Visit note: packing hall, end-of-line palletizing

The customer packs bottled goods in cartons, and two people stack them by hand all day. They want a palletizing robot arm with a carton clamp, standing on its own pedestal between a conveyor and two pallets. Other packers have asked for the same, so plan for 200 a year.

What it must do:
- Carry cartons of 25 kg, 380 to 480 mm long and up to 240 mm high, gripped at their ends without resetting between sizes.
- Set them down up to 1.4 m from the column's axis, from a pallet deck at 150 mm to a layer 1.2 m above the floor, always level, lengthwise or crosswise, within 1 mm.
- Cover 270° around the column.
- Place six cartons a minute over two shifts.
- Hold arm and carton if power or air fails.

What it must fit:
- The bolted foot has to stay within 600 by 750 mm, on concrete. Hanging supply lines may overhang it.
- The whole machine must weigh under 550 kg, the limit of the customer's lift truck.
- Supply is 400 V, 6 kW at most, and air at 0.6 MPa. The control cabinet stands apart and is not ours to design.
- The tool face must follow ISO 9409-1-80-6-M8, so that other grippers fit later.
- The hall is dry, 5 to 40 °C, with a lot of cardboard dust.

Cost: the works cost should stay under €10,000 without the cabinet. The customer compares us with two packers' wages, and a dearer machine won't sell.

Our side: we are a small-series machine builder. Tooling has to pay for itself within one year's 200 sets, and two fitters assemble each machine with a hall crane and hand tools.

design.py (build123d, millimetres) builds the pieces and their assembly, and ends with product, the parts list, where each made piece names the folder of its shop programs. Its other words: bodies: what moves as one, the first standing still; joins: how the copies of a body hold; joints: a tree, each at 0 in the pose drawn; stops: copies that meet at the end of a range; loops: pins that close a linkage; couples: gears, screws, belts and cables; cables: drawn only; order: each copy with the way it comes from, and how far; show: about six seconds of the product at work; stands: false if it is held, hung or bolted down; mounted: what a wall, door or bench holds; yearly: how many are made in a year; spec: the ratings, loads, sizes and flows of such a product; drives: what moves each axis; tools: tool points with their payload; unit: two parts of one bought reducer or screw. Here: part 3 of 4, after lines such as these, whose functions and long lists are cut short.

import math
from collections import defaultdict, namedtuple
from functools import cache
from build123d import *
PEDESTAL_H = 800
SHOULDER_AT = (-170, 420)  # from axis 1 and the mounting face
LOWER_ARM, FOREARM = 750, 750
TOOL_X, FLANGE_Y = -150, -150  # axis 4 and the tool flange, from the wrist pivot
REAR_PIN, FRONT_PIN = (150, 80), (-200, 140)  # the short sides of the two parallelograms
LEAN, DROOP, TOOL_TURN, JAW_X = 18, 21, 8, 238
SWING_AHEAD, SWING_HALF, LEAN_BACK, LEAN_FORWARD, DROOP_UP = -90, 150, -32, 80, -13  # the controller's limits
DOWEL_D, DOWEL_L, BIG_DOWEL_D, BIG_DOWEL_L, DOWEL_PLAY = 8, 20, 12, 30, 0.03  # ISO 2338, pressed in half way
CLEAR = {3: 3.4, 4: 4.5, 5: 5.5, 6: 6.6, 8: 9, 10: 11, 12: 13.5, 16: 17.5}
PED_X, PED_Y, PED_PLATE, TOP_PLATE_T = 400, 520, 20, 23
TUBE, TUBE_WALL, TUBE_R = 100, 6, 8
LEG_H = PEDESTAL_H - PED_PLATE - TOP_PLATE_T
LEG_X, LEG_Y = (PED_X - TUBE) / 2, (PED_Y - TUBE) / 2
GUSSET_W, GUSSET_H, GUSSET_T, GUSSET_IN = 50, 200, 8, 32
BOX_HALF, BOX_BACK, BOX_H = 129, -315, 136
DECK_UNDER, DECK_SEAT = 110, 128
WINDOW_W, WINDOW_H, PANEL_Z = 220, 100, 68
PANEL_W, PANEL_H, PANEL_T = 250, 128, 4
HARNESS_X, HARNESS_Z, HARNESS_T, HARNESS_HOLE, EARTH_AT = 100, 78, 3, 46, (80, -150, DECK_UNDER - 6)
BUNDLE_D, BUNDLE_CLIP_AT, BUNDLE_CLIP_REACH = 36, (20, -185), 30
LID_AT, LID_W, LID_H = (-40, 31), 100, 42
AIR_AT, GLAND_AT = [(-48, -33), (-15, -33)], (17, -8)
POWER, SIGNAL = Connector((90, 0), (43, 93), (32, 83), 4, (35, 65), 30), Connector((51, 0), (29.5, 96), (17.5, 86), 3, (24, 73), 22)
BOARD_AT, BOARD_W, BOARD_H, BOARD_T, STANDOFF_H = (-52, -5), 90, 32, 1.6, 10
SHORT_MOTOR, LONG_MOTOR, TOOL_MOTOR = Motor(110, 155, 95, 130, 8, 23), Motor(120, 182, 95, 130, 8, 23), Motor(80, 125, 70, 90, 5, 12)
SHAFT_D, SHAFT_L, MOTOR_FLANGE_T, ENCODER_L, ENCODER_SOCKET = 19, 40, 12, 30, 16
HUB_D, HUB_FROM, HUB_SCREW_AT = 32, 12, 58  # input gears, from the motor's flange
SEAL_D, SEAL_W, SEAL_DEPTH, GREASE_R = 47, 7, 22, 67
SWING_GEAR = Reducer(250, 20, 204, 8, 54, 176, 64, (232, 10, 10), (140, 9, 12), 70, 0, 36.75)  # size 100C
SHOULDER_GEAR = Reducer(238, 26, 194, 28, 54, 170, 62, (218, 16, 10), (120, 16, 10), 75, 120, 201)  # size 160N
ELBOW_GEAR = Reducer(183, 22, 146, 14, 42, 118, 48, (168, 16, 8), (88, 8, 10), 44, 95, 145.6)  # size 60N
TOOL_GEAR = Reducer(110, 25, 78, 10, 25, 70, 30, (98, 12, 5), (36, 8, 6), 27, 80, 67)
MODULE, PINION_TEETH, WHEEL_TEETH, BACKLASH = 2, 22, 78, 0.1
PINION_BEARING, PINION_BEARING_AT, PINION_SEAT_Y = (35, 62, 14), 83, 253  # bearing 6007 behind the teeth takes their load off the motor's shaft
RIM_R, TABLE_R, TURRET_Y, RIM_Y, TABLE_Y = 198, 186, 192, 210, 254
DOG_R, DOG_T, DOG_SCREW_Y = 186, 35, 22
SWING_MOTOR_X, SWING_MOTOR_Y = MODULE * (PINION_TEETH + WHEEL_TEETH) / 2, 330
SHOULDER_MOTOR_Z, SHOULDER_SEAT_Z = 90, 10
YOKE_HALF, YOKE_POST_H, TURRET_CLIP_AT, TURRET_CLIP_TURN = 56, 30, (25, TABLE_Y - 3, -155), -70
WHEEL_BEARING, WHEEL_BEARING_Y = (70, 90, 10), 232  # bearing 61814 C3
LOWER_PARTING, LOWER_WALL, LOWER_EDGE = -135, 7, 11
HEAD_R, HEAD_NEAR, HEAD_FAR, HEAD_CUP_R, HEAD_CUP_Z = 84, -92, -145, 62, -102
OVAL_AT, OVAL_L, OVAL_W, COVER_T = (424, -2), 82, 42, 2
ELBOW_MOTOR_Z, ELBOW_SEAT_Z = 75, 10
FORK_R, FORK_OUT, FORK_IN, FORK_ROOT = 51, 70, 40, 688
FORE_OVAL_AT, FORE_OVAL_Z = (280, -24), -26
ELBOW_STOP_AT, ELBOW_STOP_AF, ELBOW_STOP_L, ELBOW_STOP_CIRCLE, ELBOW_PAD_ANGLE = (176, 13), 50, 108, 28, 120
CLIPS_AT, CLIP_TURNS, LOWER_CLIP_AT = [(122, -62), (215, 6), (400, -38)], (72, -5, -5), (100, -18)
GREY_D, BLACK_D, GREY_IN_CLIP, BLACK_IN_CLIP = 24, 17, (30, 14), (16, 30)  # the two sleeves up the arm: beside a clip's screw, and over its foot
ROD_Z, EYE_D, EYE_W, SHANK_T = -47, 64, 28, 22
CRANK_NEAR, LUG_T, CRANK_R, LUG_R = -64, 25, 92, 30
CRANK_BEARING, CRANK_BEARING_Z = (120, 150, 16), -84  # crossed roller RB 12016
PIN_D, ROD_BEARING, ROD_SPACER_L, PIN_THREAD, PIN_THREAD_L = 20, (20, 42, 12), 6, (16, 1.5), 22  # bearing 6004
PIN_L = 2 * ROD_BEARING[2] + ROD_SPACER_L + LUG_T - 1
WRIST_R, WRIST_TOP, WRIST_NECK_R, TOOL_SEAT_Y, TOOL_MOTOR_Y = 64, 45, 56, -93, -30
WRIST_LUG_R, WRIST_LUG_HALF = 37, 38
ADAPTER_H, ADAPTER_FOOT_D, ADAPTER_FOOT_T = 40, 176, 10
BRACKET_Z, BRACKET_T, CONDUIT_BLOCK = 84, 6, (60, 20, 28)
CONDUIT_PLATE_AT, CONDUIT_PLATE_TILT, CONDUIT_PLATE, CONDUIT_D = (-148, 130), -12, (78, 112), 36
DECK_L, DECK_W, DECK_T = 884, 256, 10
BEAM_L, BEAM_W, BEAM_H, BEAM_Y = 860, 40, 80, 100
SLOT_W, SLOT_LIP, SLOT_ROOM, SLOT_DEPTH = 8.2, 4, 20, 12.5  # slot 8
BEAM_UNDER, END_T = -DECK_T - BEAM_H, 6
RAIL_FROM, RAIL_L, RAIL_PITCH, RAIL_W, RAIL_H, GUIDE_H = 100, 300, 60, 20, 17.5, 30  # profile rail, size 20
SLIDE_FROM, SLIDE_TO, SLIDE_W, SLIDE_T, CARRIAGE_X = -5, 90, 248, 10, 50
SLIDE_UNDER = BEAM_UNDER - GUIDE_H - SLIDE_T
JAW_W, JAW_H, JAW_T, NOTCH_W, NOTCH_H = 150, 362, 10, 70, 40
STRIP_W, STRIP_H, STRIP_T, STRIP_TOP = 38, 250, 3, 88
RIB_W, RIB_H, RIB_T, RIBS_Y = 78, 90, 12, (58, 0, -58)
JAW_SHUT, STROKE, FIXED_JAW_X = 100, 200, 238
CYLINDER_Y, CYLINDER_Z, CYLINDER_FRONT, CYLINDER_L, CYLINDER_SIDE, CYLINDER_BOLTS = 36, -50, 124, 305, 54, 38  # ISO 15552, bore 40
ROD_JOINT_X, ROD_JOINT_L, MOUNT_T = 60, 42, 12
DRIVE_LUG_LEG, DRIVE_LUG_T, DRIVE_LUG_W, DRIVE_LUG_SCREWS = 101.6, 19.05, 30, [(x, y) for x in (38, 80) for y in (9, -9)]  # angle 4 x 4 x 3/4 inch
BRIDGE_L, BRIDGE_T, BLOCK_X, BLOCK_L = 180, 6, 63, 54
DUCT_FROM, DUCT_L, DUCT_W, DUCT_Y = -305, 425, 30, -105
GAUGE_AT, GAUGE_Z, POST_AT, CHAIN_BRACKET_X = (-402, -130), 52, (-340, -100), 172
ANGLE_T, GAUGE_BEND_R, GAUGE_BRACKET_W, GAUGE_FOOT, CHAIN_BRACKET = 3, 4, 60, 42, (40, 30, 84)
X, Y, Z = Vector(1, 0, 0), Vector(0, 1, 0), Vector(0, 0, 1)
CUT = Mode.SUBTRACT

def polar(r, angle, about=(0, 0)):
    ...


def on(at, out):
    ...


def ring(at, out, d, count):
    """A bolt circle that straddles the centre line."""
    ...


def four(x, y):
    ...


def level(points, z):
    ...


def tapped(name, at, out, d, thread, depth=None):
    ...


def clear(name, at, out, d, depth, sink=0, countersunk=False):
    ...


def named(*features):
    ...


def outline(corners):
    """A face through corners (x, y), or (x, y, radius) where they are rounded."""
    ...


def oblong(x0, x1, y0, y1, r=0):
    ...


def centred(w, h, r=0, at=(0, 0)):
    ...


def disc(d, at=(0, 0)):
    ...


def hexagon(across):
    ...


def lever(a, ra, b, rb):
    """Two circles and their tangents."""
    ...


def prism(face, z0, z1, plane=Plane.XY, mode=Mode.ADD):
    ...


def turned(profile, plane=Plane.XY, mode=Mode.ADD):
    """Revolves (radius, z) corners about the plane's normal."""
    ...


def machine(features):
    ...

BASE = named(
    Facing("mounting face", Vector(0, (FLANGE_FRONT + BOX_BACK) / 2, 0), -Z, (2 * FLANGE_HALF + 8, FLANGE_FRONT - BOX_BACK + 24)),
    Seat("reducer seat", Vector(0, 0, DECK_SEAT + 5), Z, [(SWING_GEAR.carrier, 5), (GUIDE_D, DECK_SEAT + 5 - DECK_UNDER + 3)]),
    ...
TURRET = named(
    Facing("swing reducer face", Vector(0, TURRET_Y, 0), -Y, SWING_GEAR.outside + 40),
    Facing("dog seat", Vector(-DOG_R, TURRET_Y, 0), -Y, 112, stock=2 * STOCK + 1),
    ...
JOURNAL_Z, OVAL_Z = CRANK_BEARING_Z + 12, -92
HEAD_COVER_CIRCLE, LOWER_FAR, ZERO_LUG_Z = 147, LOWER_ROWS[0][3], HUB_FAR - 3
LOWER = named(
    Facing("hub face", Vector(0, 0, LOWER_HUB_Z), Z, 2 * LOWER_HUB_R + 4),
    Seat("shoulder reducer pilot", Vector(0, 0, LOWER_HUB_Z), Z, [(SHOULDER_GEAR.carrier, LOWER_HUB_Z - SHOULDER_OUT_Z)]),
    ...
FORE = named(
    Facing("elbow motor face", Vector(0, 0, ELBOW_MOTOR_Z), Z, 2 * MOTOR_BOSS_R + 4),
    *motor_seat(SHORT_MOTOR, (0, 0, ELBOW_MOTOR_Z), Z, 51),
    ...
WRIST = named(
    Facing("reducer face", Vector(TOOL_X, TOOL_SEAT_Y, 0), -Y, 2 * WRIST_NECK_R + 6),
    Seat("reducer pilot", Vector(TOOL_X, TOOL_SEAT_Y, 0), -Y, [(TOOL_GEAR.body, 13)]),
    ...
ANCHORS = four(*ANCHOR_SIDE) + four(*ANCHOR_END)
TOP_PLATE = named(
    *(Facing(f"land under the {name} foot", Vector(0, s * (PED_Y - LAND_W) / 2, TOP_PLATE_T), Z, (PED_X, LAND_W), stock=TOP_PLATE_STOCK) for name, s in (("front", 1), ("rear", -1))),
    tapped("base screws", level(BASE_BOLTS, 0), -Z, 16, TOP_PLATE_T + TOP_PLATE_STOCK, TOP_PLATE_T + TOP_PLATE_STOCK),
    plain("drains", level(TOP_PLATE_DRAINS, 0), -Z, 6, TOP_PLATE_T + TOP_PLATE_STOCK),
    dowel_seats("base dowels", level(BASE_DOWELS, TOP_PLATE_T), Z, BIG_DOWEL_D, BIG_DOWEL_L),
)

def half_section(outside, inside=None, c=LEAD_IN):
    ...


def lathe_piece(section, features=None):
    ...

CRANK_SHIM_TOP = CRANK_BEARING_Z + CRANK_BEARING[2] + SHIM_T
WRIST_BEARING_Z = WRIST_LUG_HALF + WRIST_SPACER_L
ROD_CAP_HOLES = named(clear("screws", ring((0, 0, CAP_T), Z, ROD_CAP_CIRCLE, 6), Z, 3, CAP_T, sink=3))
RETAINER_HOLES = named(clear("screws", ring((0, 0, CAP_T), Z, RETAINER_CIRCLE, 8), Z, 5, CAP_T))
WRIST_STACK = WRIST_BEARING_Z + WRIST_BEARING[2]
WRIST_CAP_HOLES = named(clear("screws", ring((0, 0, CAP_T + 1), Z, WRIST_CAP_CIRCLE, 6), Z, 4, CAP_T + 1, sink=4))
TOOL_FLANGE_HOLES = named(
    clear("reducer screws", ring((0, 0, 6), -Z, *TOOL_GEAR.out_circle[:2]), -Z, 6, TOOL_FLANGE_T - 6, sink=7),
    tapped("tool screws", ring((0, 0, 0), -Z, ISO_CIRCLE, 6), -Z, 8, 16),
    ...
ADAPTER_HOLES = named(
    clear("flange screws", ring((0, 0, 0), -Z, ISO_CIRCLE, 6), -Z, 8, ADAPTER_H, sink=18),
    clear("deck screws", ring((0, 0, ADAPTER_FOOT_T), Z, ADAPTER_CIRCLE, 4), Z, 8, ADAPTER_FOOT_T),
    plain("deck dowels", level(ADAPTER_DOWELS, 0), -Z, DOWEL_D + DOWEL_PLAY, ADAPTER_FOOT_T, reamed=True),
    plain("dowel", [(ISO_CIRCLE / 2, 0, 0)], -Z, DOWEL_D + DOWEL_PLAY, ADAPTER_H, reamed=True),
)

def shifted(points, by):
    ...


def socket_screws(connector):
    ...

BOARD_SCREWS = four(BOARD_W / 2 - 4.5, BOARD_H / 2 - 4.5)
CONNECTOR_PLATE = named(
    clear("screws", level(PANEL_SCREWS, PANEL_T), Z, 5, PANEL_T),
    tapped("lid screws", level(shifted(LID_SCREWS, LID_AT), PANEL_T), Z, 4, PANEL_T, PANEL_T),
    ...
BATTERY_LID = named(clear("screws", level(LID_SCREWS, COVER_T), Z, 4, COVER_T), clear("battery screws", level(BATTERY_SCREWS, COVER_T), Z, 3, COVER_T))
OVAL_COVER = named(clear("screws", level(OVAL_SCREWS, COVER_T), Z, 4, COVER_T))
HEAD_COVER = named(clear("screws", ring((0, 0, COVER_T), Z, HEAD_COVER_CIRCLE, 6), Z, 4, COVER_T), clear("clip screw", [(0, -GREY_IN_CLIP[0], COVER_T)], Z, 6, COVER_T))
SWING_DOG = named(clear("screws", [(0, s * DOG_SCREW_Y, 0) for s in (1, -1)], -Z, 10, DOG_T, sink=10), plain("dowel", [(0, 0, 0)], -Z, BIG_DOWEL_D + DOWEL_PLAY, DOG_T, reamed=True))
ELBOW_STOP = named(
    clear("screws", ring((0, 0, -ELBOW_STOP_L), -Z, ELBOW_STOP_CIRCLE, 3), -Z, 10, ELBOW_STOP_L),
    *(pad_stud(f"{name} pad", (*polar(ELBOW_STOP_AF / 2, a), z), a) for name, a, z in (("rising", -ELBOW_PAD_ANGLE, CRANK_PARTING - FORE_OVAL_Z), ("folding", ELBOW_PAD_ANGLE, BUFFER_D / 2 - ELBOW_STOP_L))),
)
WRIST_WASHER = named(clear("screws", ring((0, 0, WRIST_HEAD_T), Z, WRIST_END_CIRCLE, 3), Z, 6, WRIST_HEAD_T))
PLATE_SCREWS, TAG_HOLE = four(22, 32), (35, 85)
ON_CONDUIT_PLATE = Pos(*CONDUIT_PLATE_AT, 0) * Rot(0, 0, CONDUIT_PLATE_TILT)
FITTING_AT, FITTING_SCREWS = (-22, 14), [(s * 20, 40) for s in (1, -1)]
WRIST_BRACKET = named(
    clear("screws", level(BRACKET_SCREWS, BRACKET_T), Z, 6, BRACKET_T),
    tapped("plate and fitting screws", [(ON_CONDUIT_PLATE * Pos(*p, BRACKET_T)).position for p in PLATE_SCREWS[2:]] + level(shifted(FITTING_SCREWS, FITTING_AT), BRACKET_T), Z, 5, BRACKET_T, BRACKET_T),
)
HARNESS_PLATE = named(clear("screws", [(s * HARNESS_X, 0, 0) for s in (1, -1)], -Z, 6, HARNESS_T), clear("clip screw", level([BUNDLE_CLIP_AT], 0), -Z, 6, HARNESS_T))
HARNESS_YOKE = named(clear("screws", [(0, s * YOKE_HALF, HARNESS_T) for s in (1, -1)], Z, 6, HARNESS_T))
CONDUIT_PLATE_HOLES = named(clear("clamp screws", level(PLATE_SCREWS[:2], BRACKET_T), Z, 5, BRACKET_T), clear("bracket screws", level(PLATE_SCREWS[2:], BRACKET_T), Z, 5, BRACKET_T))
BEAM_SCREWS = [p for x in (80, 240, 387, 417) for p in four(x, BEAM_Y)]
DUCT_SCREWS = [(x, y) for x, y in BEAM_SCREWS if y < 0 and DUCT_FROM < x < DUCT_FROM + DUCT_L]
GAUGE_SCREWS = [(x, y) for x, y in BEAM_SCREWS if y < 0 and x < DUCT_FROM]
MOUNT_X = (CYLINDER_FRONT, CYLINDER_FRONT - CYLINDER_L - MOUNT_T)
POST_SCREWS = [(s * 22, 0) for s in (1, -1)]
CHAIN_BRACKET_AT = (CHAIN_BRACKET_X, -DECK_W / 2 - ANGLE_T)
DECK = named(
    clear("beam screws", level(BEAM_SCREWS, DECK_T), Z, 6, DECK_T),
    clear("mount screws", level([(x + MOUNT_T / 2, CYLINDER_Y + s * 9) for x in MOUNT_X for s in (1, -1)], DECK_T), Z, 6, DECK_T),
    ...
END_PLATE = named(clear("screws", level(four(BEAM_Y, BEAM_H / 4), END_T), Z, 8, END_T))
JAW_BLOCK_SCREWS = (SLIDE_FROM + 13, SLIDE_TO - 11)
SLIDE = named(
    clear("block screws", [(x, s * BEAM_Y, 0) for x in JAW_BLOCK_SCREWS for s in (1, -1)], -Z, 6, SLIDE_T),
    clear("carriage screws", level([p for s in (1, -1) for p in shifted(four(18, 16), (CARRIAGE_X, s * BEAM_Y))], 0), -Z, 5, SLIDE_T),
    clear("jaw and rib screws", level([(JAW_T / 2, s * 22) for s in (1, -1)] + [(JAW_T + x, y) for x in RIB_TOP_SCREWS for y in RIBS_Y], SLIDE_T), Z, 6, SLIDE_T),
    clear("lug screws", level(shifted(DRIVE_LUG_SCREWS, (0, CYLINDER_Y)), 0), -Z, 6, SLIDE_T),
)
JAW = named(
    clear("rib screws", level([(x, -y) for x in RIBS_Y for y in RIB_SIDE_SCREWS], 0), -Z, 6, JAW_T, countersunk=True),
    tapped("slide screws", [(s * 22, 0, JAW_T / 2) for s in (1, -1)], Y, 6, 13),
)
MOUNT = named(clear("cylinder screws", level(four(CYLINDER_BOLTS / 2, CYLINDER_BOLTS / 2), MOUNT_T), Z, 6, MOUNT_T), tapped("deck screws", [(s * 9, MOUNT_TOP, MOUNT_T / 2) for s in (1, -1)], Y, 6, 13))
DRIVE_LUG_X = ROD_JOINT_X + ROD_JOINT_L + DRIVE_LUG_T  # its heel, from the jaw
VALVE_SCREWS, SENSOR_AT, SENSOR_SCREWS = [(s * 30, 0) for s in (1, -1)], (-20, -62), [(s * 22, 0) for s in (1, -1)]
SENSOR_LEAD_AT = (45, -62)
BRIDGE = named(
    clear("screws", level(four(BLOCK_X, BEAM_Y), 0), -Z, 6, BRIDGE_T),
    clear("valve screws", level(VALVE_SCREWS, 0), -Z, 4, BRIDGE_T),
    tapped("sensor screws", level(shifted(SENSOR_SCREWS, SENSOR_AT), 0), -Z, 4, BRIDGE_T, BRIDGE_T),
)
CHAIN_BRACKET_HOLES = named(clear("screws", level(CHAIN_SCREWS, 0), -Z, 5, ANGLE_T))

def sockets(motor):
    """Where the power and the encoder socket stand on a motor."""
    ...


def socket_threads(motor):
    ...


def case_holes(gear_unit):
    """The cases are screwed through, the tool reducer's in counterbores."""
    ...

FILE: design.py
def make_tag_string():
    """A turn of twine round a plug, with its end through the tag and knotted."""
    with BuildPart() as part:
        Torus(10, 1, rotation=(0, 90, 0))
        prism(disc(2, (0, 11)), 0, 21)
        with Locations((0, 11, 21.5)):
            Sphere(2.5)
    return part.part


def round_sleeves(gap):
    return lever(GREY_IN_CLIP, GREY_D / 2 + gap, BLACK_IN_CLIP, BLACK_D / 2 + gap)


def p_clip(loop, bore, reach):
    with BuildPart() as part:
        prism(loop, -7, 7, Plane.YZ)
        prism(oblong(-7, 7, -7, reach), 0, 2)
        prism(bore, -7, 7, Plane.YZ, CUT)
        prism(disc(CLEAR[6]), 0, 2, mode=CUT)
    return part.part


def make_cable_clip():
    return p_clip(round_sleeves(1.7), round_sleeves(0.2), GREY_IN_CLIP[0])


BUNDLE_IN_CLIP, FITTING_H = (BUNDLE_CLIP_REACH, BUNDLE_D / 2 + 2), 17.5


def make_bundle_clip():
    return p_clip(disc(BUNDLE_D + 3, BUNDLE_IN_CLIP), disc(BUNDLE_D, BUNDLE_IN_CLIP), BUNDLE_CLIP_REACH - 2)


def make_conduit_fitting():
    with BuildPart() as part:
        turned(half_section([(30, -30, -20), (34, -20, -10), (29, -10, -4), (34, -4, 8), (29, 8, 16), (33, 16, 30)], c=1), on((0, 0, FITTING_H), X))
        prism(oblong(-26, 26, -5, 8), 0, 5)
        for x, y in FITTING_SCREWS:
            prism(oblong(x - 6, x + 6, 0, y + 6, 2), 0, 2)
        prism(disc(GREY_D + 0.4, (0, FITTING_H)), -30, 30, Plane.YZ, CUT)
        machine(named(clear("screws", level(FITTING_SCREWS, 2), Z, 5, 2)))
    return part.part


CLAMP_AXIS_Z = -28


def make_conduit_clamp():
    y = PLATE_SCREWS[0][1]
    with BuildPart() as part:
        prism(centred(58, 28, 3, (0, y)), 2 * CLAMP_AXIS_Z + 2, 0)
        turned(half_section([(46, y - 26, y + 30), (54, y + 30, y + 52), (44, y + 52, y + 60)], c=2), on((0, 0, CLAMP_AXIS_Z), Y))
        prism(disc(CONDUIT_D + 0.5), -10, 110, on((0, 0, CLAMP_AXIS_Z), Y), CUT)
        machine(named(tapped("screws", level(PLATE_SCREWS[:2], 0), Z, 5, 12)))
    return part.part


def make_conduit_post():
    with BuildPart() as part:
        prism(centred(58, 34, 8), 0, 5)
        turned([(0, 0), (14, 0), (14, 34), (22, 44, 8), (22, 58, 8), (15, 68), (17, 80), (26, 88), (26, 94), (0, 94)])
        machine(named(clear("screws", level(POST_SCREWS, 5), Z, 5, 5)))
    return part.part


def make_gauge():
    return lathe_piece([(0, -14), (6, -14), (6, 0), (20, 0), (20, 16, 2), (17, 16), (17, 13), (0, 13)])


RAIL_SCREWS = [(RAIL_PITCH * (k + 0.5), 0) for k in range(RAIL_L // RAIL_PITCH)]
RAIL_HOLES = clear("screws", level(RAIL_SCREWS, RAIL_H), Z, 5, RAIL_H, sink=7.5)
CARRIAGE_HOLES = tapped("screws", level(four(18, 16), GUIDE_H), Z, 5, 6.3)
CYLINDER_HOLES = [tapped("front", level(four(CYLINDER_BOLTS / 2, CYLINDER_BOLTS / 2), 0), Z, 6, 16), tapped("rear", level(four(CYLINDER_BOLTS / 2, CYLINDER_BOLTS / 2), -CYLINDER_L), -Z, 6, 16)]
CYLINDER_CAP = 36


def rail_section(play):
    side = [(RAIL_W / 2 + play, 0), (RAIL_W / 2 + play, 6 + play), (RAIL_W / 2 - 2 + play, 8 + play), (RAIL_W / 2 - 2 + play, 11 - play), (RAIL_W / 2 + play, 13 - play), (RAIL_W / 2 + play, RAIL_H + play)]
    return outline(side + [(-y, z) for y, z in side[::-1]])


def make_guide_rail():
    with BuildPart() as part:
        prism(rail_section(0), 0, RAIL_L, Plane.YZ)
        machine(named(RAIL_HOLES))
    return part.part


def make_carriage():
    with BuildPart() as part:
        prism(oblong(-22, 22, 4.6, GUIDE_H, 1), -26, 26, Plane.YZ)
        prism(oblong(-21, 21, 5, GUIDE_H - 1, 2), -38, 38, Plane.YZ)
        prism(rail_section(0.04), -40, 40, Plane.YZ, CUT)
        machine(named(CARRIAGE_HOLES))
    return part.part


def make_cylinder():
    with BuildPart() as part:
        prism(centred(CYLINDER_SIDE - 3, CYLINDER_SIDE - 3, 9), -CYLINDER_L, 0)
        for z in (-CYLINDER_CAP, -CYLINDER_L):
            prism(centred(CYLINDER_SIDE, CYLINDER_SIDE, 5), z, z + CYLINDER_CAP)
        prism(disc(35), 0, 18)
        prism(disc(40), CYLINDER_CAP - CYLINDER_L, -CYLINDER_CAP, mode=CUT)
        prism(disc(16.08), -CYLINDER_CAP, 18, mode=CUT)
        machine(named(*CYLINDER_HOLES))
    return part.part


def make_piston():
    return lathe_piece(half_section([(39.92, CYLINDER_CAP - CYLINDER_L, -CYLINDER_CAP - STROKE), (16, -CYLINDER_CAP - STROKE, 30), (12, 30, 54)]))


ROD_JOINT_STUD = ROD_JOINT_L + 26


def make_rod_joint():  # lets the piston rod lie a little off the rails' line
    with BuildPart() as part:
        turned(half_section([(19, 0, 16), (30, 16, ROD_JOINT_L), (12, ROD_JOINT_L, ROD_JOINT_STUD)], c=1))
        prism(hexagon(22), 2, 16)
        prism(disc(12), 0, 20, mode=CUT)
    return part.part


def make_valve():
    with BuildPart() as part:
        prism(centred(76, 50, 2), 0, 14)
        for s in (1, -1):  # the valve, and the terminal box beside it
            prism(centred(112, 18, 2, (0, s * 11)), 14, 36)
        machine(named(tapped("screws", level(VALVE_SCREWS, 0), -Z, 4, 9)))
    return part.part


def make_sensor():
    with BuildPart() as part:
        prism(centred(56, 22, 3), -4, 0)
        prism(centred(32, 22, 3), -20, -4)
        machine(named(clear("screws", level(SENSOR_SCREWS, 0), Z, 4, 4)))
    return part.part


# ================================================================ where the links stand
FLIP = Rot(180, 0, 0)
FLOOR, MOUNTING = Location(), Pos(0, 0, PEDESTAL_H)
AT_TURRET = MOUNTING * Plane.XZ.location
AT_SHOULDER = AT_TURRET * Pos(*SHOULDER_AT)
AT_LOWER = AT_SHOULDER * Rot(0, 0, 90 + LEAN)
AT_CRANK = AT_SHOULDER * Pos(*polar(LOWER_ARM, 90 + LEAN))
AT_FORE = AT_CRANK * Rot(0, 0, 180 + DROOP)
AT_WRIST = AT_CRANK * Pos(*polar(FOREARM, 180 + DROOP))
AT_REAR_ROD = AT_SHOULDER * Pos(*REAR_PIN, ROD_Z) * Rot(0, 0, 90 + LEAN)
AT_UPPER_ROD = AT_CRANK * Pos(*FRONT_PIN, ROD_Z) * Rot(0, 0, 180 + DROOP)
AT_FLANGE = AT_WRIST * on((TOOL_X, FLANGE_Y, 0), Y).location * Rot(0, 0, TOOL_TURN)
AT_CLAMP = AT_FLANGE * Pos(0, 0, -ADAPTER_H)
AT_PANEL = MOUNTING * on((0, BOX_BACK, PANEL_Z), -Y).location
AT_BRACKET = AT_WRIST * Pos(0, 0, BRACKET_Z)
AT_CONDUIT_PLATE = AT_BRACKET * Pos(0, 0, BRACKET_T + CONDUIT_BLOCK[2]) * ON_CONDUIT_PLATE
CLAMP_ENDS = [AT_CLAMP, AT_CLAMP * Rot(0, 0, 180)]
FORK_SIDES = [AT_FORE * Pos(FOREARM, 0) * turn for turn in (FLOOR, FLIP)]
YOKE_Z = TABLE_Y - 1 + YOKE_POST_H + HARNESS_T
AT_HEAD_COVER = AT_LOWER * Pos(LOWER_ARM, 0, HEAD_FAR) * FLIP
AT_BUNDLE_CLIP = MOUNTING * Plane((*BUNDLE_CLIP_AT, HARNESS_Z - HARNESS_T), Y, -Z).location
AT_TURRET_CLIP, AT_HEAD_CLIP = AT_TURRET * on(TURRET_CLIP_AT, Y).location * Rot(0, 0, TURRET_CLIP_TURN), AT_HEAD_COVER * Pos(HEAD_COVER["clip screw"].at[0])
AT_LOWER_CLIPS = [AT_LOWER * Pos(*at, LOWER_FAR + LOWER_WALL) * Rot(0, 0, turn) for at, turn in ((LOWER_CLIP_AT, 155), (OVAL_AT, 180))]
AT_FORE_CLIPS = [AT_FORE * Pos(*at, ELBOW_MOTOR_Z) * Rot(0, 0, turn) for at, turn in zip(CLIPS_AT, CLIP_TURNS)]

Drive = namedtuple("Drive", "motor gear motor_at gear_at")
DRIVES = {
    "Swing": Drive(SHORT_MOTOR, SWING_GEAR, AT_TURRET * Plane((SWING_MOTOR_X, SWING_MOTOR_Y, 0), Z, -Y).location, MOUNTING * Pos(0, 0, TURRET_Y) * FLIP),
    "Shoulder": Drive(LONG_MOTOR, SHOULDER_GEAR, AT_SHOULDER * Pos(0, 0, SHOULDER_MOTOR_Z) * FLIP, AT_SHOULDER * Pos(0, 0, SHOULDER_SEAT_Z) * FLIP),
    "Elbow": Drive(SHORT_MOTOR, ELBOW_GEAR, AT_FORE * Pos(0, 0, ELBOW_MOTOR_Z) * FLIP, AT_FORE * Pos(0, 0, ELBOW_SEAT_Z) * FLIP),
    "Tool": Drive(TOOL_MOTOR, TOOL_GEAR, AT_WRIST * Plane((TOOL_X, TOOL_MOTOR_Y, 0), -X, -Y).location, AT_WRIST * on((TOOL_X, TOOL_SEAT_Y, 0), -Y).location),
}
MOTOR_NAMES = {SHORT_MOTOR: "Short motor", LONG_MOTOR: "Long motor", TOOL_MOTOR: "Tool motor"}
PLUG_NAMES = {LONG_MOTOR.power_socket: "Power plug", TOOL_MOTOR.power_socket: "Small power plug", ENCODER_SOCKET: "Motor plug"}


def point(place, *p):
    return [round(v, 4) for v in (place * Pos(*(p or (0, 0, 0)))).position]


def way(place, v=Z):
    return [round(v, 6) for v in (place * Pos(v)).position - place.position]


def up(place, z):
    return place * Pos(0, 0, z)


# ================================================================ the order of assembly, which also places each copy
# Screws are class 12.9 at the reducers and 8.8 elsewhere. All threads but the earth screws' are set with a sealing threadlocker.
PLACES, BODIES, JOINS = defaultdict(list), defaultdict(list), []


def copies(piece, body, *places):
    names = [f"{piece}-{len(PLACES[piece]) + k + 1}" for k in range(len(places))]
    PLACES[piece] += places
    BODIES[body] += names
    return names


def last(piece):
    return f"{piece}-{len(PLACES[piece])}"


def step(names, source, travel):
    return {"put": names, "from": list(source), "travel": travel}


def put(piece, body, places, travel, source=None, join=None):
    """Places copies, which come from their own +Z unless a source is given; join: (piece, kind)."""
    places = places if isinstance(places, list) else [places]
    names = copies(piece, body, *places)
    JOINS.extend([name, last(join[0]), join[1]] for name in names if join)
    return step(names, source or way(places[0]), travel)


def group(name, steps, source, travel):
    return [{"group": name, "steps": steps}, step(["@" + name], source, travel)]


def screws(size, body, place, holes, over=0, room=12):
    """Screws in a piece's holes, with their heads on its face, in its counterbores, or on what lies over it."""
    heads = [place * on(p + holes.out * (over - (holes.sink[1] if holes.sink else 0)), holes.out).location for p in holes.at]
    return put(size, body, heads, int(size.split("x")[-1]) + room)


def seats(place, holes):
    return [place * on(p - holes.out * (holes.sink[1] if holes.sink else 0), holes.out).location for p in holes.at]


def dowels(body, place, holes, piece):
    return put("Dowel" if holes.d == DOWEL_D else "Big dowel", body, [up(at, -holes.depth) for at in seats(place, holes)], 25, join=(piece, "press"))


def dowel_pair(body, place, holes, piece):
    """A round dowel, and a diamond pin that is relieved toward it."""
    first, second = (up(at, -holes.depth) for at in seats(place, holes))
    relieved = Plane(second.position, first.position - second.position, way(second)).location
    pins = ("Dowel", "Diamond pin") if holes.d == DOWEL_D else ("Big dowel", "Big diamond pin")
    return [put(pin, body, at, 25, join=(piece, "press")) for pin, at in zip(pins, (first, relieved))]


def earth_steps(body, place, hole):
    (at,) = seats(place, hole)
    return [put("Earth lug", body, at, 20), put("Screw M6x10", body, up(at, 1), 25)]


def clip_steps(piece, body, at, sheet):
    """A clip that is bolted through a sheet."""
    return [put(piece, body, at, 20), put("Button screw M6x12", body, up(at, 2), 45), put("Nut M6", body, up(at, -sheet) * FLIP, 15)]

def pedestal_steps():
    steps, top = [put("Foot plate", "frame", FLOOR, 30)], up(MOUNTING, -TOP_PLATE_T)
    rail_z, legs = PEDESTAL_H - TOP_PLATE_T - TUBE / 2, [f"Leg-{k + 1}" for k in range(4)]
    steps += [put("Leg", "frame", [Pos(x, y, PED_PLATE + LEG_H / 2) for x, y in four(LEG_X, LEG_Y)], 50, join=("Foot plate", "weld"))]  # MAG fillets throughout
    for k, (piece, at, along) in enumerate((("Short rail", (0, LEG_Y), X), ("Long rail", (-LEG_X, 0), -Y), ("Short rail", (0, -LEG_Y), X), ("Long rail", (LEG_X, 0), -Y))):
        steps += [put(piece, "frame", on((*at, rail_z), along).location, 120, Z)]
        JOINS.extend([last(piece), legs[j % 4], "weld"] for j in (k, k + 1))
    steps += [put("Top plate", "frame", top, 40)]
    JOINS.extend(["Top plate-1", other, "weld"] for other in legs + ["Short rail-1", "Short rail-2", "Long rail-1", "Long rail-2"])
    for leg, (sx, sy) in zip(legs, four(1, 1)):
        for at, out in (((sx * PED_X / 2, sy * (LEG_Y - GUSSET_IN)), sx * X), ((sx * (LEG_X - GUSSET_IN), sy * PED_Y / 2), sy * Y)):
            steps += [put("Gusset", "frame", up(Plane((*at, PED_PLATE), out, out.cross(Z)).location, -GUSSET_T / 2), 60, out, ("Foot plate", "weld"))]
            JOINS.append([last("Gusset"), leg, "weld"])
    steps += dowel_pair("frame", top, TOP_PLATE["base dowels"], "Top plate")
    return group("pedestal", steps, Z, 30) + [put("Anchor bolt", "frame", [Pos(*at, PED_PLATE) for at in ANCHORS], 40)]


def reducer_steps(axis, size, case_body, carrier_body, carrier_turn=0):
    g, at = DRIVES[axis].gear, DRIVES[axis].gear_at
    carrier, turned_to = f"{axis} reducer carrier", at * Rot(0, 0, carrier_turn)
    unit = [step(copies(f"{axis} reducer case", case_body, at) + copies(carrier, carrier_body, turned_to), way(at), 20)]
    unit += [put("Diamond pin", carrier_body, turned_to * Pos(g.dowel_r, 0, g.out - DOWEL_L / 2), 25, join=(carrier, "press")), put(f"{axis} O-ring", case_body, up(at, 0.8), 40, way(at, -Z))]
    return group(f"{axis.lower()} reducer", unit, way(at), 130) + [screws(size, case_body, at, case_holes(g))]


def pinion_steps(shaft):
    bearing = up(shaft, PINION_BEARING_AT)
    steps = [put("Swing pinion", "swing rotor", shaft, 20), put("Pinion bearing inner", "swing rotor", bearing, 95, way(shaft, -Z), ("Swing pinion", "press"))]
    steps[-1]["put"] += copies("Pinion bearing outer", "turret", bearing)  # free to slide in its seat: the motor's bearing locates the shaft
    return group("pinion", steps, way(shaft), 40)


def motor_steps(axis, body, housing):
    motor, _, at, _ = DRIVES[axis]
    name, rotor, back = MOTOR_NAMES[motor], f"{axis.lower()} rotor", way(at, -Z)
    shaft = at * Rot(0, 0, 90 + 180 / PINION_TEETH) if axis == "Swing" else at
    unit = [step(copies(f"{name} case", body, at) + copies(f"{name} rotor", rotor, shaft) + copies(f"{name} brake", body, at) + copies(f"{name} encoder", body, at), way(at), 20)]
    unit += [put("Key", rotor, shaft, 15, way(shaft, X))]
    unit += pinion_steps(shaft) if axis == "Swing" else [put(f"{axis} input gear", rotor, shaft, 40)]
    unit += [put("Screw M6x30", rotor, up(shaft, HUB_SCREW_AT), 110)]
    steps = [] if axis == "Swing" else [put("Input seal", body, up(at, SEAL_DEPTH - SEAL_W), 110, back, (housing, "press"))]
    steps += group(f"{axis.lower()} motor", unit, back, 140)
    heads = [at * on(p, -Z).location for p in ring((0, 0, -MOTOR_FLANGE_T), Z, motor.circle, 4)]
    steps += [put("Screw M8x25" if motor.screw == 8 else "Screw M5x20", body, heads, 30)]
    return steps + [put(PLUG_NAMES[d], body, at * on(p, X).location, 14) for p, d in socket_threads(motor)]


def grease_steps(body, place, ports):
    top, bottom = sorted(seats(place, ports), key=lambda at: -round(at.position.Z))
    return [put("Grease nipple", body, top, 15), put("Button screw M6x8", body, bottom, 15)]


def swing_steps():
    turret = [put("Turret", "turret", AT_TURRET, 30), put("Guide tube seal", "turret", up(MOUNTING, WHEEL_BEARING_Y + 20) * FLIP, 80, -Z, ("Turret", "press"))]
    wheel = [put("Centre gear", "centre gear", MOUNTING, 30), put("Wheel bearing inner", "centre gear", up(MOUNTING, WHEEL_BEARING_Y), 30, join=("Centre gear", "press"))]
    wheel[-1]["put"] += copies("Wheel bearing outer", "turret", up(MOUNTING, WHEEL_BEARING_Y))
    JOINS.append([last("Wheel bearing outer"), last("Turret"), "press"])
    turret += group("centre gear", wheel, -Z, 70)  # chilled 50 K under the turret, so that the outer ring slips into its seat with no force on the balls
    turret += reducer_steps("Swing", "Screw M10x35", "turret", "frame")
    dog = MOUNTING * Pos(-DOG_R, 0, TURRET_Y - DOG_T)
    turret += [dowels("turret", AT_TURRET, TURRET["dog dowel"], "Turret"), put("Swing dog", "turret", dog, 30, -Z), screws("Screw M10x45", "turret", dog, SWING_DOG["screws"])]
    turret += [put("Stop pad", "turret", seats(AT_TURRET, TURRET["front pad"]), 20)]
    steps = [put("Base", "frame", MOUNTING, 30), put("Guide tube", "frame", up(MOUNTING, DECK_UNDER), 290, -Z, ("Base", "press"))]
    steps += [put("Buffer", "frame", seats(MOUNTING, BASE[f"{side} buffer"]), 20) for side in ("right", "left")]
    steps += [put("Guide tube ring", "frame", up(MOUNTING, DECK_SEAT + 1.75), 150, join=("Swing reducer carrier", "press"))]  # squeezed 14% between tube and carrier
    steps += group("turret", turret, Z, 160) + [screws("Screw M12x35", "frame", MOUNTING, BASE["reducer screws"])] + grease_steps("turret", AT_TURRET, TURRET["swing grease ports"])
    plate = up(MOUNTING, HARNESS_Z - HARNESS_T)
    harness = [put("Harness plate", "frame", plate, 20), put("Harness bush", "frame", up(plate, HARNESS_T), 25, join=("Harness plate", "press"))]
    harness += clip_steps("Bundle clip", "frame", AT_BUNDLE_CLIP, HARNESS_T)
    steps += group("harness plate", harness, -Z, 100) + [screws("Screw M6x12", "frame", plate, HARNESS_PLATE["screws"])]
    steps += earth_steps("frame", MOUNTING, BASE["earth screw"]) + [screws("Button screw M6x8", "frame", MOUNTING, BASE["outer earth screw"])]
    steps = group("base", steps, Z, 60) + [screws("Screw M16x45", "frame", MOUNTING, BASE["holding-down screws"])]
    yoke = up(MOUNTING, YOKE_Z - HARNESS_T)
    steps += [put("Yoke post", "turret", seats(AT_TURRET, TURRET["yoke screws"]), 20)]
    steps += group("harness yoke", [put("Harness yoke", "turret", yoke, 20), put("Harness bush", "turret", up(yoke, HARNESS_T), 25, join=("Harness yoke", "press"))], Z, 40)
    steps += [screws("Screw M6x45", "turret", yoke, HARNESS_YOKE["screws"]), put("Cable clip", "turret", AT_TURRET_CLIP, 20), put("Button screw M6x10", "turret", up(AT_TURRET_CLIP, 2), 45)]
    return steps + motor_steps("Swing", "turret", "Turret")


def shoulder_steps():
    (lower, upper), along = AT_LOWER_CLIPS, Vector(way(AT_LOWER, X))
    arm = [put("Lower arm", "lower arm", AT_LOWER, 30), put("Stop pad", "lower arm", seats(AT_LOWER, LOWER["rear pad"]), 20)]
    arm += [put("Cable clip", "lower arm", lower, 80, -along), screws("Button screw M6x16", "lower arm", AT_LOWER, LOWER["lower clip screw"])]
    arm += [{"put": copies("Nut M6", "lower arm", up(lower, 2)), "path": [list(-12 * Y), list(-80 * along)]}]
    arm += [{"put": copies("Cable clip", "lower arm", upper), "path": [list(-2 * Y), list(195 * along), list(70 * Y)]}, put("Button screw M6x10", "lower arm", up(upper, 2), 130)]  # driven through the oval window
    steps = reducer_steps("Shoulder", "Screw M10x45", "turret", "lower arm", -90 - LEAN)
    steps += group("lower arm", arm, Y, 90) + [screws("Screw M10x40", "lower arm", AT_LOWER, LOWER["shoulder screws"], room=150)] + earth_steps("lower arm", AT_LOWER, LOWER["earth screw"])
    cover = AT_LOWER * Pos(*OVAL_AT, OVAL_Z)
    return steps + [put("Oval cover", "lower arm", cover, 20), screws("Button screw M4x10", "lower arm", cover, OVAL_COVER["screws"])]


def elbow_steps():
    bearing, retainer = up(AT_CRANK, CRANK_BEARING_Z), up(AT_CRANK, CRANK_NEAR)
    crank = [put("Bell crank", "crank", AT_CRANK, 30), step(copies("Crank bearing outer", "crank", bearing) + copies("Crank bearing inner", "lower arm", bearing), -Y, 30)]
    crank += [put("Outer crank shim", "crank", up(bearing, CRANK_BEARING[2]), 20), put("Bearing retainer", "crank", retainer, 20), screws("Screw M5x16", "crank", retainer, RETAINER_HOLES["screws"])]
    steps = group("bell crank", crank, -Y, 40) + [put("Inner crank shim", "lower arm", up(bearing, CRANK_BEARING[2]), 20)]  # both shims are peeled to nip their ring by 0.03
    steps += [dowels("lower arm", AT_LOWER, LOWER["spacer dowel"], "Lower arm"), put("Elbow spacer", "lower arm", AT_LOWER * Pos(LOWER_ARM, 0, CRANK_SHIM_TOP), 30)]
    cover = AT_FORE * Pos(*FORE_OVAL_AT, FORE_OVAL_Z) * FLIP
    fore = [put("Forearm", "forearm", AT_FORE, 30), *reducer_steps("Elbow", "Screw M8x40", "forearm", "lower arm", 90 + DROOP - LEAN)]
    fore += [put("Oval cover", "forearm", cover, 20), screws("Button screw M4x10", "forearm", cover, OVAL_COVER["screws"])]
    fore += [put("Wrist seal", "forearm", up(side, FORK_IN), 40, join=("Forearm", "press")) for side in FORK_SIDES]  # down onto a block that stands in the fork
    fore += motor_steps("Elbow", "forearm", "Forearm") + grease_steps("forearm", AT_FORE, FORE["grease ports"])
    stop = AT_FORE * Pos(*ELBOW_STOP_AT, FORE_OVAL_Z)
    fore += [put("Elbow stop", "forearm", stop, 20, Y), screws("Screw M10x130", "forearm", stop, ELBOW_STOP["screws"])]
    fore += [put("Stop pad", "forearm", seats(stop, ELBOW_STOP[f"{name} pad"]), 20) for name in ("rising", "folding")]
    steps += group("forearm", fore, -Y, 120) + [screws("Screw M10x80", "lower arm", AT_LOWER, LOWER["elbow screws"])]
    lid = [put("Head cover", "lower arm", AT_HEAD_COVER, 20), *clip_steps("Cable clip", "lower arm", AT_HEAD_CLIP, COVER_T)]
    return steps + group("head cover", lid, Y, 70) + [screws("Button screw M4x10", "lower arm", AT_HEAD_COVER, HEAD_COVER["screws"])]


def wrist_steps():
    wrist = [put("Wrist housing", "wrist", AT_WRIST, 30), *reducer_steps("Tool", "Screw M5x35", "wrist", "clamp", -TOOL_TURN), *motor_steps("Tool", "wrist", "Wrist housing"), *grease_steps("wrist", AT_WRIST, WRIST["grease ports"])]
    wrist += [put("Tool flange", "clamp", AT_FLANGE, 20, -Z), screws("Screw M6x25", "clamp", AT_FLANGE, TOOL_FLANGE_HOLES["reducer screws"])]
    steps = group("wrist", [*wrist, dowels("clamp", AT_FLANGE, TOOL_FLANGE_HOLES["dowel"], "Tool flange")], -X, 110)
    for side in FORK_SIDES:
        bearing = up(side, WRIST_BEARING_Z)
        steps += [put("Wrist spacer", "wrist", up(side, WRIST_LUG_HALF), 40), step(copies("Wrist bearing inner", "wrist", bearing) + copies("Wrist bearing outer", "forearm", bearing), way(side), 30)]
    end = up(AT_WRIST, WRIST_STACK)
    steps += [put("Wrist shaft", "wrist", AT_WRIST, 150, Y), put("Wrist washer", "wrist", end, 15), screws("Button screw M6x16", "wrist", end, WRIST_WASHER["screws"])]
    for side in FORK_SIDES:
        cap = up(side, FORK_OUT)
        steps += [put("Wrist shim", "forearm", up(side, WRIST_STACK), 15)]  # chosen to preload the pair by 0.03
        steps += [put("Wrist cap", "forearm", cap, 15), screws("Screw M4x12", "forearm", cap, WRIST_CAP_HOLES["screws"])]
    return steps


def linkage_steps(piece, body, place, eyes, source):
    """eyes: the middle of each eye with +Z toward its cap, and the body that carries its pin."""
    width, top, rod, steps = ROD_BEARING[2], EYE_W / 2 - 1, [put(piece, body, place, 30)], []
    for eye, holder in eyes:
        for z in (top - 2 * width, top - width):
            rod += [step(copies("Rod bearing outer", body, up(eye, z)) + copies("Rod bearing inner", holder, up(eye, z)), way(eye), 35)]
        pin, cap = up(eye, top) * FLIP, up(eye, EYE_W / 2)
        rod += [put("Rod spacer", holder, up(pin, 2 * width), 15)]
        steps += [put("Rod pin", holder, pin, 75, way(eye)), put("Washer M16", holder, up(pin, PIN_L + 1), 36), put("Lock nut", holder, up(pin, PIN_L + 4), 36)]
        steps += [put("Rod cap", body, cap, 15), screws("Screw M3x10", body, cap, ROD_CAP_HOLES["screws"])]
    return group(body, rod, source, 110) + steps


def jaw_steps(body, slide):
    plate = slide * on((0, 0, 0), X).location
    jaw = [put("Jaw", body, plate, 20), put("Jaw rib", body, [slide * on((JAW_T, y + RIB_T / 2, 0), -Y).location for y in RIBS_Y], 20, way(plate))]
    jaw += [screws("Countersunk screw M6x20", body, plate, JAW["rib screws"]), put("Slide plate", body, slide, 20), screws("Screw M6x20", body, slide, SLIDE["jaw and rib screws"])]
    return jaw + [put("Jaw strip", body, [plate * Pos(s * (JAW_W + NOTCH_W) / 4, -STRIP_TOP - STRIP_H / 2) * FLIP for s in (1, -1)], 15, join=("Jaw", "glue"))]


def clamp_steps():
    deck, down = up(AT_CLAMP, -DECK_T), -Z
    steps = [put("Deck", "clamp", deck, 30), *dowel_pair("clamp", deck, DECK["adapter dowels"], "Deck")]
    for k, end in enumerate(CLAMP_ENDS):
        beam = [put("Beam", "clamp", end * Pos(0, BEAM_Y, -DECK_T - BEAM_H / 2), 30)]
        upper = [("Slot nut M6", x, Pos(x, BEAM_Y, -DECK_T - SLOT_LIP) * FLIP) for x, y in BEAM_SCREWS if y > 0]
        lower = [("Slot nut M6", x) for x in (BLOCK_X, -BLOCK_X, *(-FIXED_JAW_X - x for x in JAW_BLOCK_SCREWS))] + [("Slot nut M5", RAIL_FROM + x) for x, _ in RAIL_SCREWS]
        s = (-1) ** k
        lower = [(piece, s * x, Pos(s * x, BEAM_Y, BEAM_UNDER + SLOT_LIP)) for piece, x in lower]
        beam += [put(piece, "clamp", end * at, BEAM_L / 2 + 15 - abs(x), way(end, X * math.copysign(1, x))) for piece, x, at in sorted(upper + lower, key=lambda n: abs(n[1]))]
        steps += group(f"beam {k + 1}", beam, down, 30)
    gauge, post = AT_CLAMP * Pos(*GAUGE_AT, 0), AT_CLAMP * Pos(*POST_AT, 0)
    steps += [put("Duct", "clamp", AT_CLAMP * Pos(0, DUCT_Y, 0), 30), put("Gauge bracket", "clamp", gauge, 30)]
    steps += [put("Screw M6x20", "clamp", [AT_CLAMP * Pos(*p, 0) for p in BEAM_SCREWS if p not in DUCT_SCREWS + GAUGE_SCREWS], 30)]
    steps += [put("Screw M6x25", "clamp", [AT_CLAMP * Pos(*p, ANGLE_T) for p in DUCT_SCREWS + GAUGE_SCREWS], 50)]
    dial = gauge * on((0, 0, GAUGE_Z), -Y).location
    steps += [put("Gauge", "clamp", dial, 20), put("Nut M12", "clamp", up(dial, -ANGLE_T) * FLIP, 15)]
    steps += [put("Conduit post", "clamp", post, 20), put("Screw M5x12", "clamp", [post * Pos(*p, 5) for p in POST_SCREWS], 14)]
    bracket = AT_CLAMP * Pos(*CHAIN_BRACKET_AT, ANGLE_T) * Rot(0, 180, 0)
    steps += [put("Chain bracket", "clamp", bracket, 100, Z), screws("Screw M5x12", "clamp", bracket, CHAIN_BRACKET_HOLES["screws"])]
    along = lambda x: AT_CLAMP * on((x, CYLINDER_Y, CYLINDER_Z), X).location
    front, rear, joint = along(MOUNT_X[0]), along(MOUNT_X[1] + MOUNT_T) * Rot(0, 180, 0), along(JAW_X + ROD_JOINT_X)
    unit = [step(copies("Cylinder", "clamp", front) + copies("Piston", "jaw", up(front, JAW_X - JAW_SHUT)), Z, 20)]
    for mount in (front, rear):
        unit += [put("Cylinder mount", "clamp", mount, 220), screws("Screw M6x25", "clamp", mount, MOUNT["cylinder screws"])]
    steps += group("cylinder", unit, down, 100) + [screws("Screw M6x20", "clamp", deck, DECK["mount screws"])]
    for y in (BEAM_Y, -BEAM_Y):
        rail = AT_CLAMP * Pos(RAIL_FROM, y, BEAM_UNDER) * FLIP
        steps += [put("Guide rail", "clamp", rail, 30), screws("Screw M5x20", "clamp", rail, RAIL_HOLES)]
        steps += [put("Carriage", "jaw", rail * Pos(JAW_X + CARRIAGE_X - RAIL_FROM, 0), 190, way(AT_CLAMP, X))]
    lug = AT_CLAMP * Pos(JAW_X + DRIVE_LUG_X, CYLINDER_Y, SLIDE_UNDER + SLIDE_T) * Rot(0, 0, 90)
    steps += [put("Nut M12", "jaw", up(joint, -6), 35), put("Rod joint", "jaw", joint, 30), put("Drive lug", "jaw", lug, 40, way(joint)), put("Nut M12", "jaw", up(joint, ROD_JOINT_L + DRIVE_LUG_T), 15)]
    slide, fixed = AT_CLAMP * Pos(JAW_X, 0, SLIDE_UNDER), CLAMP_ENDS[1] * Pos(FIXED_JAW_X, 0, SLIDE_UNDER)
    steps += group("sliding jaw", jaw_steps("jaw", slide), down, 40) + [put("Washer M5", "jaw", [slide * Pos(p) * FLIP for p in SLIDE["carriage screws"].at], 10)]
    steps += [screws("Screw M5x16", "jaw", slide, SLIDE["carriage screws"], 1), screws("Screw M6x25", "jaw", slide, SLIDE["lug screws"])]
    # The fixed jaw is the carton's datum; it is set along the slots for the carton's size and clamped by four screws
    unit = jaw_steps("clamp", fixed) + [put("Jaw block", "clamp", [fixed * Pos(0, y, SLIDE_T) for y in (BEAM_Y, -BEAM_Y)], 20)]
    steps += group("fixed jaw", unit, down, 50) + [screws("Screw M6x50", "clamp", fixed, SLIDE["block screws"])]
    for end in CLAMP_ENDS:
        cap = end * on((BEAM_L / 2, 0, -DECK_T - BEAM_H / 2), X).location
        steps += [put("End plate", "clamp", cap, 30), screws("Screw M8x20", "clamp", cap, END_PLATE["screws"])]
    bridge = up(AT_CLAMP, BEAM_UNDER - GUIDE_H - BRIDGE_T)
    unit = [put("Bridge", "clamp", bridge, 20), put("Valve", "clamp", up(bridge, BRIDGE_T), 20), screws("Screw M4x12", "clamp", bridge, BRIDGE["valve screws"])]
    unit += [put("Sensor", "clamp", bridge * Pos(*SENSOR_AT), 20, down), screws("Button screw M4x10", "clamp", bridge, BRIDGE["sensor screws"], 4)]
    unit += [put("Grommet", "clamp", bridge * Pos(*SENSOR_LEAD_AT, BRIDGE_T), 15, join=("Bridge", "press"))]
    unit += [put("Bridge block", "clamp", [bridge * Pos(*p, BRIDGE_T) for p in four(BLOCK_X, BEAM_Y)], 20)]
    steps += group("valve bridge", unit, down, 60) + [screws("Screw M6x45", "clamp", bridge, BRIDGE["screws"])]
    adapter = [put("Clamp adapter", "clamp", AT_CLAMP, 25, down), screws("Screw M8x35", "clamp", AT_CLAMP, ADAPTER_HOLES["flange screws"])]
    heads = seats(AT_CLAMP, ADAPTER_HOLES["deck screws"])
    bolting = [{"put": copies("Screw M8x20", "clamp", *pair), "path": [list(50 * Z), list(250 * side)]} for pair, side in ((heads[:2], Y), (heads[2:], -Y))]
    return adapter + group("carton clamp", steps, down, 40) + bolting


def dress_steps():
    steps = [put("Cable clip", "forearm", AT_FORE_CLIPS, 20), put("Button screw M6x10", "forearm", [up(at, 2) for at in AT_FORE_CLIPS], 45)]
    fitting = AT_BRACKET * Pos(*FITTING_AT, BRACKET_T)
    steps += [put("Wrist bracket", "wrist", AT_BRACKET, 20), screws("Screw M6x16", "wrist", AT_BRACKET, WRIST_BRACKET["screws"])]
    steps += [put("Conduit fitting", "wrist", fitting, 20), put("Button screw M5x8", "wrist", [fitting * Pos(*p, 2) for p in FITTING_SCREWS], 20)]
    steps += [put("Conduit block", "wrist", AT_CONDUIT_PLATE * Pos(0, PLATE_SCREWS[2][1], -CONDUIT_BLOCK[2]), 20)]
    steps += [put("Conduit plate", "wrist", AT_CONDUIT_PLATE, 20), screws("Screw M5x40", "wrist", AT_CONDUIT_PLATE, CONDUIT_PLATE_HOLES["bracket screws"])]
    steps += [put("Conduit clamp", "wrist", AT_CONDUIT_PLATE, 60, way(AT_CONDUIT_PLATE, Y)), screws("Button screw M5x16", "wrist", AT_CONDUIT_PLATE, CONDUIT_PLATE_HOLES["clamp screws"])]
    outer, inward, board = up(AT_PANEL, PANEL_T), Y, AT_PANEL * Pos(*BOARD_AT, PANEL_T - STANDOFF_H) * FLIP
    panel = [put("Connector plate", "frame", AT_PANEL, 20)]
    panel += [put("Stand-off", "frame", [outer * Pos(*p) * FLIP for p in shifted(BOARD_SCREWS, BOARD_AT)], 15, -Y, ("Connector plate", "press"))]
    panel += [put("Air fitting", "frame", [outer * Pos(*at) for at in AIR_AT], 25), put("Nut M12", "frame", [AT_PANEL * Pos(*at) * FLIP for at in AIR_AT], 20)]
    panel += [put("Gland", "frame", outer * Pos(*GLAND_AT), 20), put("Gland nut", "frame", AT_PANEL * Pos(*GLAND_AT) * FLIP, 15)]
    panel += [put("Backup board", "frame", board, 20), put("Screw M3x6", "frame", [board * Pos(*p, BOARD_T) for p in BOARD_SCREWS], 15)]
    for piece, c in (("Power socket", POWER), ("Socket", SIGNAL)):
        panel += [put(piece, "frame", outer * Pos(*c.at), 20), put(f"Button screw M{c.screw}x8", "frame", [outer * Pos(*p, 4) for p in shifted(socket_screws(c), c.at)], 30)]
    steps += group("connector plate", panel, -inward, 40) + [screws("Button screw M5x10", "frame", AT_PANEL, CONNECTOR_PLATE["screws"])]
    lid = outer * Pos(*LID_AT)
    steps += group("battery lid", [put("Battery lid", "frame", lid, 20), put("Battery", "frame", lid, 20, inward), screws("Screw M3x6", "frame", lid, BATTERY_LID["battery screws"])], -inward, 40)
    steps += [screws("Button screw M4x6", "frame", lid, BATTERY_LID["screws"]), put("Power hood", "frame", outer * Pos(*POWER.at), 30), put("Hood", "frame", outer * Pos(*SIGNAL.at), 30)]
    steps += [put("Inspection tag", "turret", AT_TAG_STRING * Pos(0, 11, 18) * Rot(0, 0, -27) * Pos(*TAG_HOLE).inverse(), 30)]
    JOINS.extend([["Tag string-1", "Motor plug-3", "tie"], ["Tag string-1", "Inspection tag-1", "linked"]])
    return steps + [{"put": copies("Tag string", "turret", AT_TAG_STRING), "in_place": "tied"}]


AT_TAG_STRING = DRIVES["Shoulder"].motor_at * Pos(sockets(LONG_MOTOR)[1] + 25 * X) * FLIP
ORDER = [
    *pedestal_steps(),
    *swing_steps(),
    *shoulder_steps(),
    *elbow_steps(),
    *linkage_steps("Rear rod", "rear rod", AT_REAR_ROD, [(AT_REAR_ROD * FLIP, "turret"), (AT_REAR_ROD * Pos(LOWER_ARM, 0), "crank")], way(AT_REAR_ROD, Vector(0.6, -0.8))),
    *motor_steps("Shoulder", "turret", "Turret"),
    *grease_steps("turret", AT_TURRET, TURRET["grease ports"]),
    *wrist_steps(),
    *linkage_steps("Upper rod", "upper rod", AT_UPPER_ROD, [(AT_UPPER_ROD, "crank"), (AT_UPPER_ROD * Pos(FOREARM, 0), "wrist")], Z),
    *clamp_steps(),
    *dress_steps(),
]


# ================================================================ cables and hoses
def run(body, place, *points, heading=None):
    return [(body, Vector(point(place, *p)), Vector(way(place, heading)) if heading else None) for p in points]


def cable(d, finish, *runs):
    """A point without a heading takes that of the arc through it and its neighbours."""
    stops = [stop for r in runs for stop in r]
    legs = [b[1] - a[1] for a, b in zip(stops, stops[1:])]
    ways = [legs[0], *(a / a.length**2 + b / b.length**2 for a, b in zip(legs, legs[1:])), legs[-1]]
    return {"d": d, "finish": finish, "through": [[body, [round(v, 1) for v in p], [round(v, 3) for v in (heading or w).normalized()]] for (body, p, heading), w in zip(stops, ways)]}


def plug(axis, body, k):
    """The way into a motor's power (0) or encoder (1) plug."""
    return run(body, DRIVES[axis].motor_at * on(sockets(DRIVES[axis].motor)[k], X).location, (0, 0, 30), heading=-Z)


# The leads pass axis 1 as a loose bundle of torsion cable. They are clamped only at the bundle clip and at the yoke, 430 mm apart,
# and lie untwisted when the arm points straight ahead. Rows are (body, point, heading, share of the twist)
BUNDLE_WAY = [
    *(("frame", (BUNDLE_CLIP_AT[0] + BUNDLE_IN_CLIP[0], BUNDLE_CLIP_AT[1] + dy, HARNESS_Z - HARNESS_T - BUNDLE_IN_CLIP[1]), Y, 0) for dy in (-8, 8)),
    ("frame", (25, -112, 38), Vector(-5, 9, -3), 0.15),
    ("frame", (0, -48, 22), Y, 0.35),
    *(("frame", (0, 0, HARNESS_Z + dz), Z, 0.45) for dz in (-8, 8)),
    *(("turret", (0, 0, YOKE_Z + dz), Z, 1) for dz in (-16, 4)),
]
OVER_THE_YOKE = [("turret", (12, 46, 334), Vector(3, 7, 0), 1), ("turret", (46, 100, 300), Vector(4, 7, -7), 1)]


def through_base(start, depth, x, y):
    """From the back of the connector plate to the top of the yoke; x, y: the lead's place in the bundle."""
    return run("frame", AT_PANEL, (*start, -depth), heading=-Z) + in_bundle(BUNDLE_WAY, x, y)


def in_bundle(rows, x, y):
    stops = []
    for body, at, heading, share in rows:
        across = Plane(at, heading.cross(X.cross(heading)), heading).location * Rot(0, 0, SWING_AHEAD * (1 - share))
        stops += run(body, MOUNTING * across, (x, y, 0), heading=Z)
    return stops


def to_sleeve(start, depth, x, y, in_clip, dy, dz):
    """On into a sleeve's mouth at the turret's clip; dy, dz: the lead's place in the sleeve."""
    return through_base(start, depth, x, y) + in_bundle(OVER_THE_YOKE, x, y) + held("turret", AT_TURRET_CLIP, (in_clip[0] + dy, in_clip[1] + dz), -1)


def held(body, clip, in_clip, sense=1):
    return run(body, clip, *((sense * x, *in_clip) for x in (-8, 8)), heading=sense * X)


def coil(r, z, turns, rise, start=-90):
    return run("frame", FLOOR, *((r * math.cos(a := math.radians(start + 45 * k)), 1.05 * r * math.sin(a), z + rise * k / 8) for k in range(8 * turns + 1)))


def along_arm(in_clip, loop, inside, window, arch, flank, bow):
    """A sleeve from clip to clip. The loop under the shoulder, the arch over the elbow and the bow before the wrist give each joint its slack."""
    lower, upper = (held("lower arm", clip, in_clip, -1) for clip in AT_LOWER_CLIPS)
    first, second, third = (held("forearm", clip, in_clip) for clip in AT_FORE_CLIPS)
    return (
        held("turret", AT_TURRET_CLIP, in_clip, -1) + run("turret", AT_TURRET, *loop[:2]) + run("lower arm", AT_TURRET, *loop[2:])
        + lower + run("lower arm", AT_LOWER, *inside) + upper + run("lower arm", AT_LOWER, *window) + held("lower arm", AT_HEAD_CLIP, in_clip)
        + run("lower arm", AT_CRANK, *arch[:3]) + run("forearm", AT_CRANK, *arch[3:])
        + first + run("forearm", AT_FORE, flank[0]) + second + run("forearm", AT_FORE, flank[1]) + third
        + run("forearm", AT_FORE, *bow[:3]) + run("wrist", AT_FORE, *bow[3:])
    )

FITTING_Z = BRACKET_Z + BRACKET_T + FITTING_H
GREY_WAY = along_arm(
    GREY_IN_CLIP,
    loop=[(4, 248, -267), (-111, 238, -329), (-198, 301, -285), (-185, 410, -207)],
    inside=[(155, -59, -180), (280, -40, -181)],
    window=[(530, -26, -180), (638, -10, -171)],
    arch=[(-47, 101, -167), (-48, 156, -163), (2, 222, -137), (89, 219, -47), (86, 185, 22), (39, 162, 70), (-52, 126, 94)],
    flank=[(136, 15, 90), (309, 12, 90)],
    bow=[(483, -9, 117), (509, 0, 137), (535, 15, 153), (602, 44, 155), (635, 44, 145)],
)
BLACK_WAY = along_arm(
    BLACK_IN_CLIP,
    loop=[(-14, 258, -256), (-112, 238, -305), (-195, 287, -266), (-194, 404, -187)],
    inside=[(156, -45, -164), (279, -26, -165)],
    window=[(528, -6, -172), (637, 11, -179)],
    arch=[(-59, 91, -184), (-60, 173, -175), (-2, 244, -137), (96, 240, -47), (96, 206, 26), (39, 183, 77), (-61, 139, 109)],
    flank=[(144, 4, 107), (304, -1, 107)],
    bow=[(460, -25, 122), (488, -14, 145), (512, 7, 166), (572, 38, 182), (607, 38, 175)],
)
BLACK, GREY, BLUE, BROWN = "black rubber", "#c4c7cc plastic", "#3fb4dc plastic", "#6b3226 plastic"
POWER_X, SIGNAL_X, GREEN_YELLOW = POWER.at[0], SIGNAL.at[0], "#8fbf2a plastic"
PORT_Z, REAR_PORT_X = CYLINDER_Z - CYLINDER_SIDE / 2, CYLINDER_FRONT - CYLINDER_L + 18
CABLES = [
    # to the cabinet: motor power and brakes, encoders, clamp signals, air
    cable(17, BLACK, run("frame", AT_PANEL, (*POWER.at, 107), (*POWER.at, 125)), run("frame", FLOOR, (92, -505, 820), (90, -520, 750), (70, -490, 640), (0, -445, 490), (-50, -375, 320), (-70, -270, 190)), coil(160, 165, 3, -19), run("frame", FLOOR, (70, -230, 70), (80, -345, 40), (215, -430, 9))),
    cable(10, BLACK, run("frame", AT_PANEL, (*SIGNAL.at, 107), (*SIGNAL.at, 113)), run("frame", FLOOR, (62, -462, 815), (80, -460, 705), (90, -440, 485), (85, -420, 280), (70, -380, 105), (30, -340, 48), (0, -270, 60)), coil(132, 60, 4, 14), run("frame", FLOOR, (60, -250, 125), (120, -370, 85), (190, -430, 6))),
    cable(18, BLACK, run("frame", AT_PANEL, (*GLAND_AT, 20), (*GLAND_AT, 42)), run("frame", FLOOR, (20, -410, 825), (20, -420, 680), (22, -412, 460), (5, -400, 290), (-20, -350, 185), (-50, -270, 125)), coil(162, 88, 3, -19), run("frame", FLOOR, (50, -215, 55), (55, -340, 66), (150, -425, 10))),
    cable(12, BLACK, run("frame", AT_PANEL, (*AIR_AT[1], 25), (*AIR_AT[1], 40)), run("frame", FLOOR, (-28, -410, 790), (-15, -440, 685), (-22, -432, 490), (-30, -415, 335), (-55, -350, 235), (-40, -270, 190)), coil(135, 180, 3, -14), run("frame", FLOOR, (30, -240, 110), (85, -370, 62), (180, -435, 7))),
    # earth, from the power socket to the base's own screw, and through the grey sleeve to the lower arm's; each motor's lead earths the link that carries it
    cable(4, GREEN_YELLOW, run("frame", AT_PANEL, (POWER_X + 8, 27, -10), (POWER_X + 8, 27, -50)), run("frame", MOUNTING * Pos(EARTH_AT), (0, -40, -10), (0, -6, -1))),
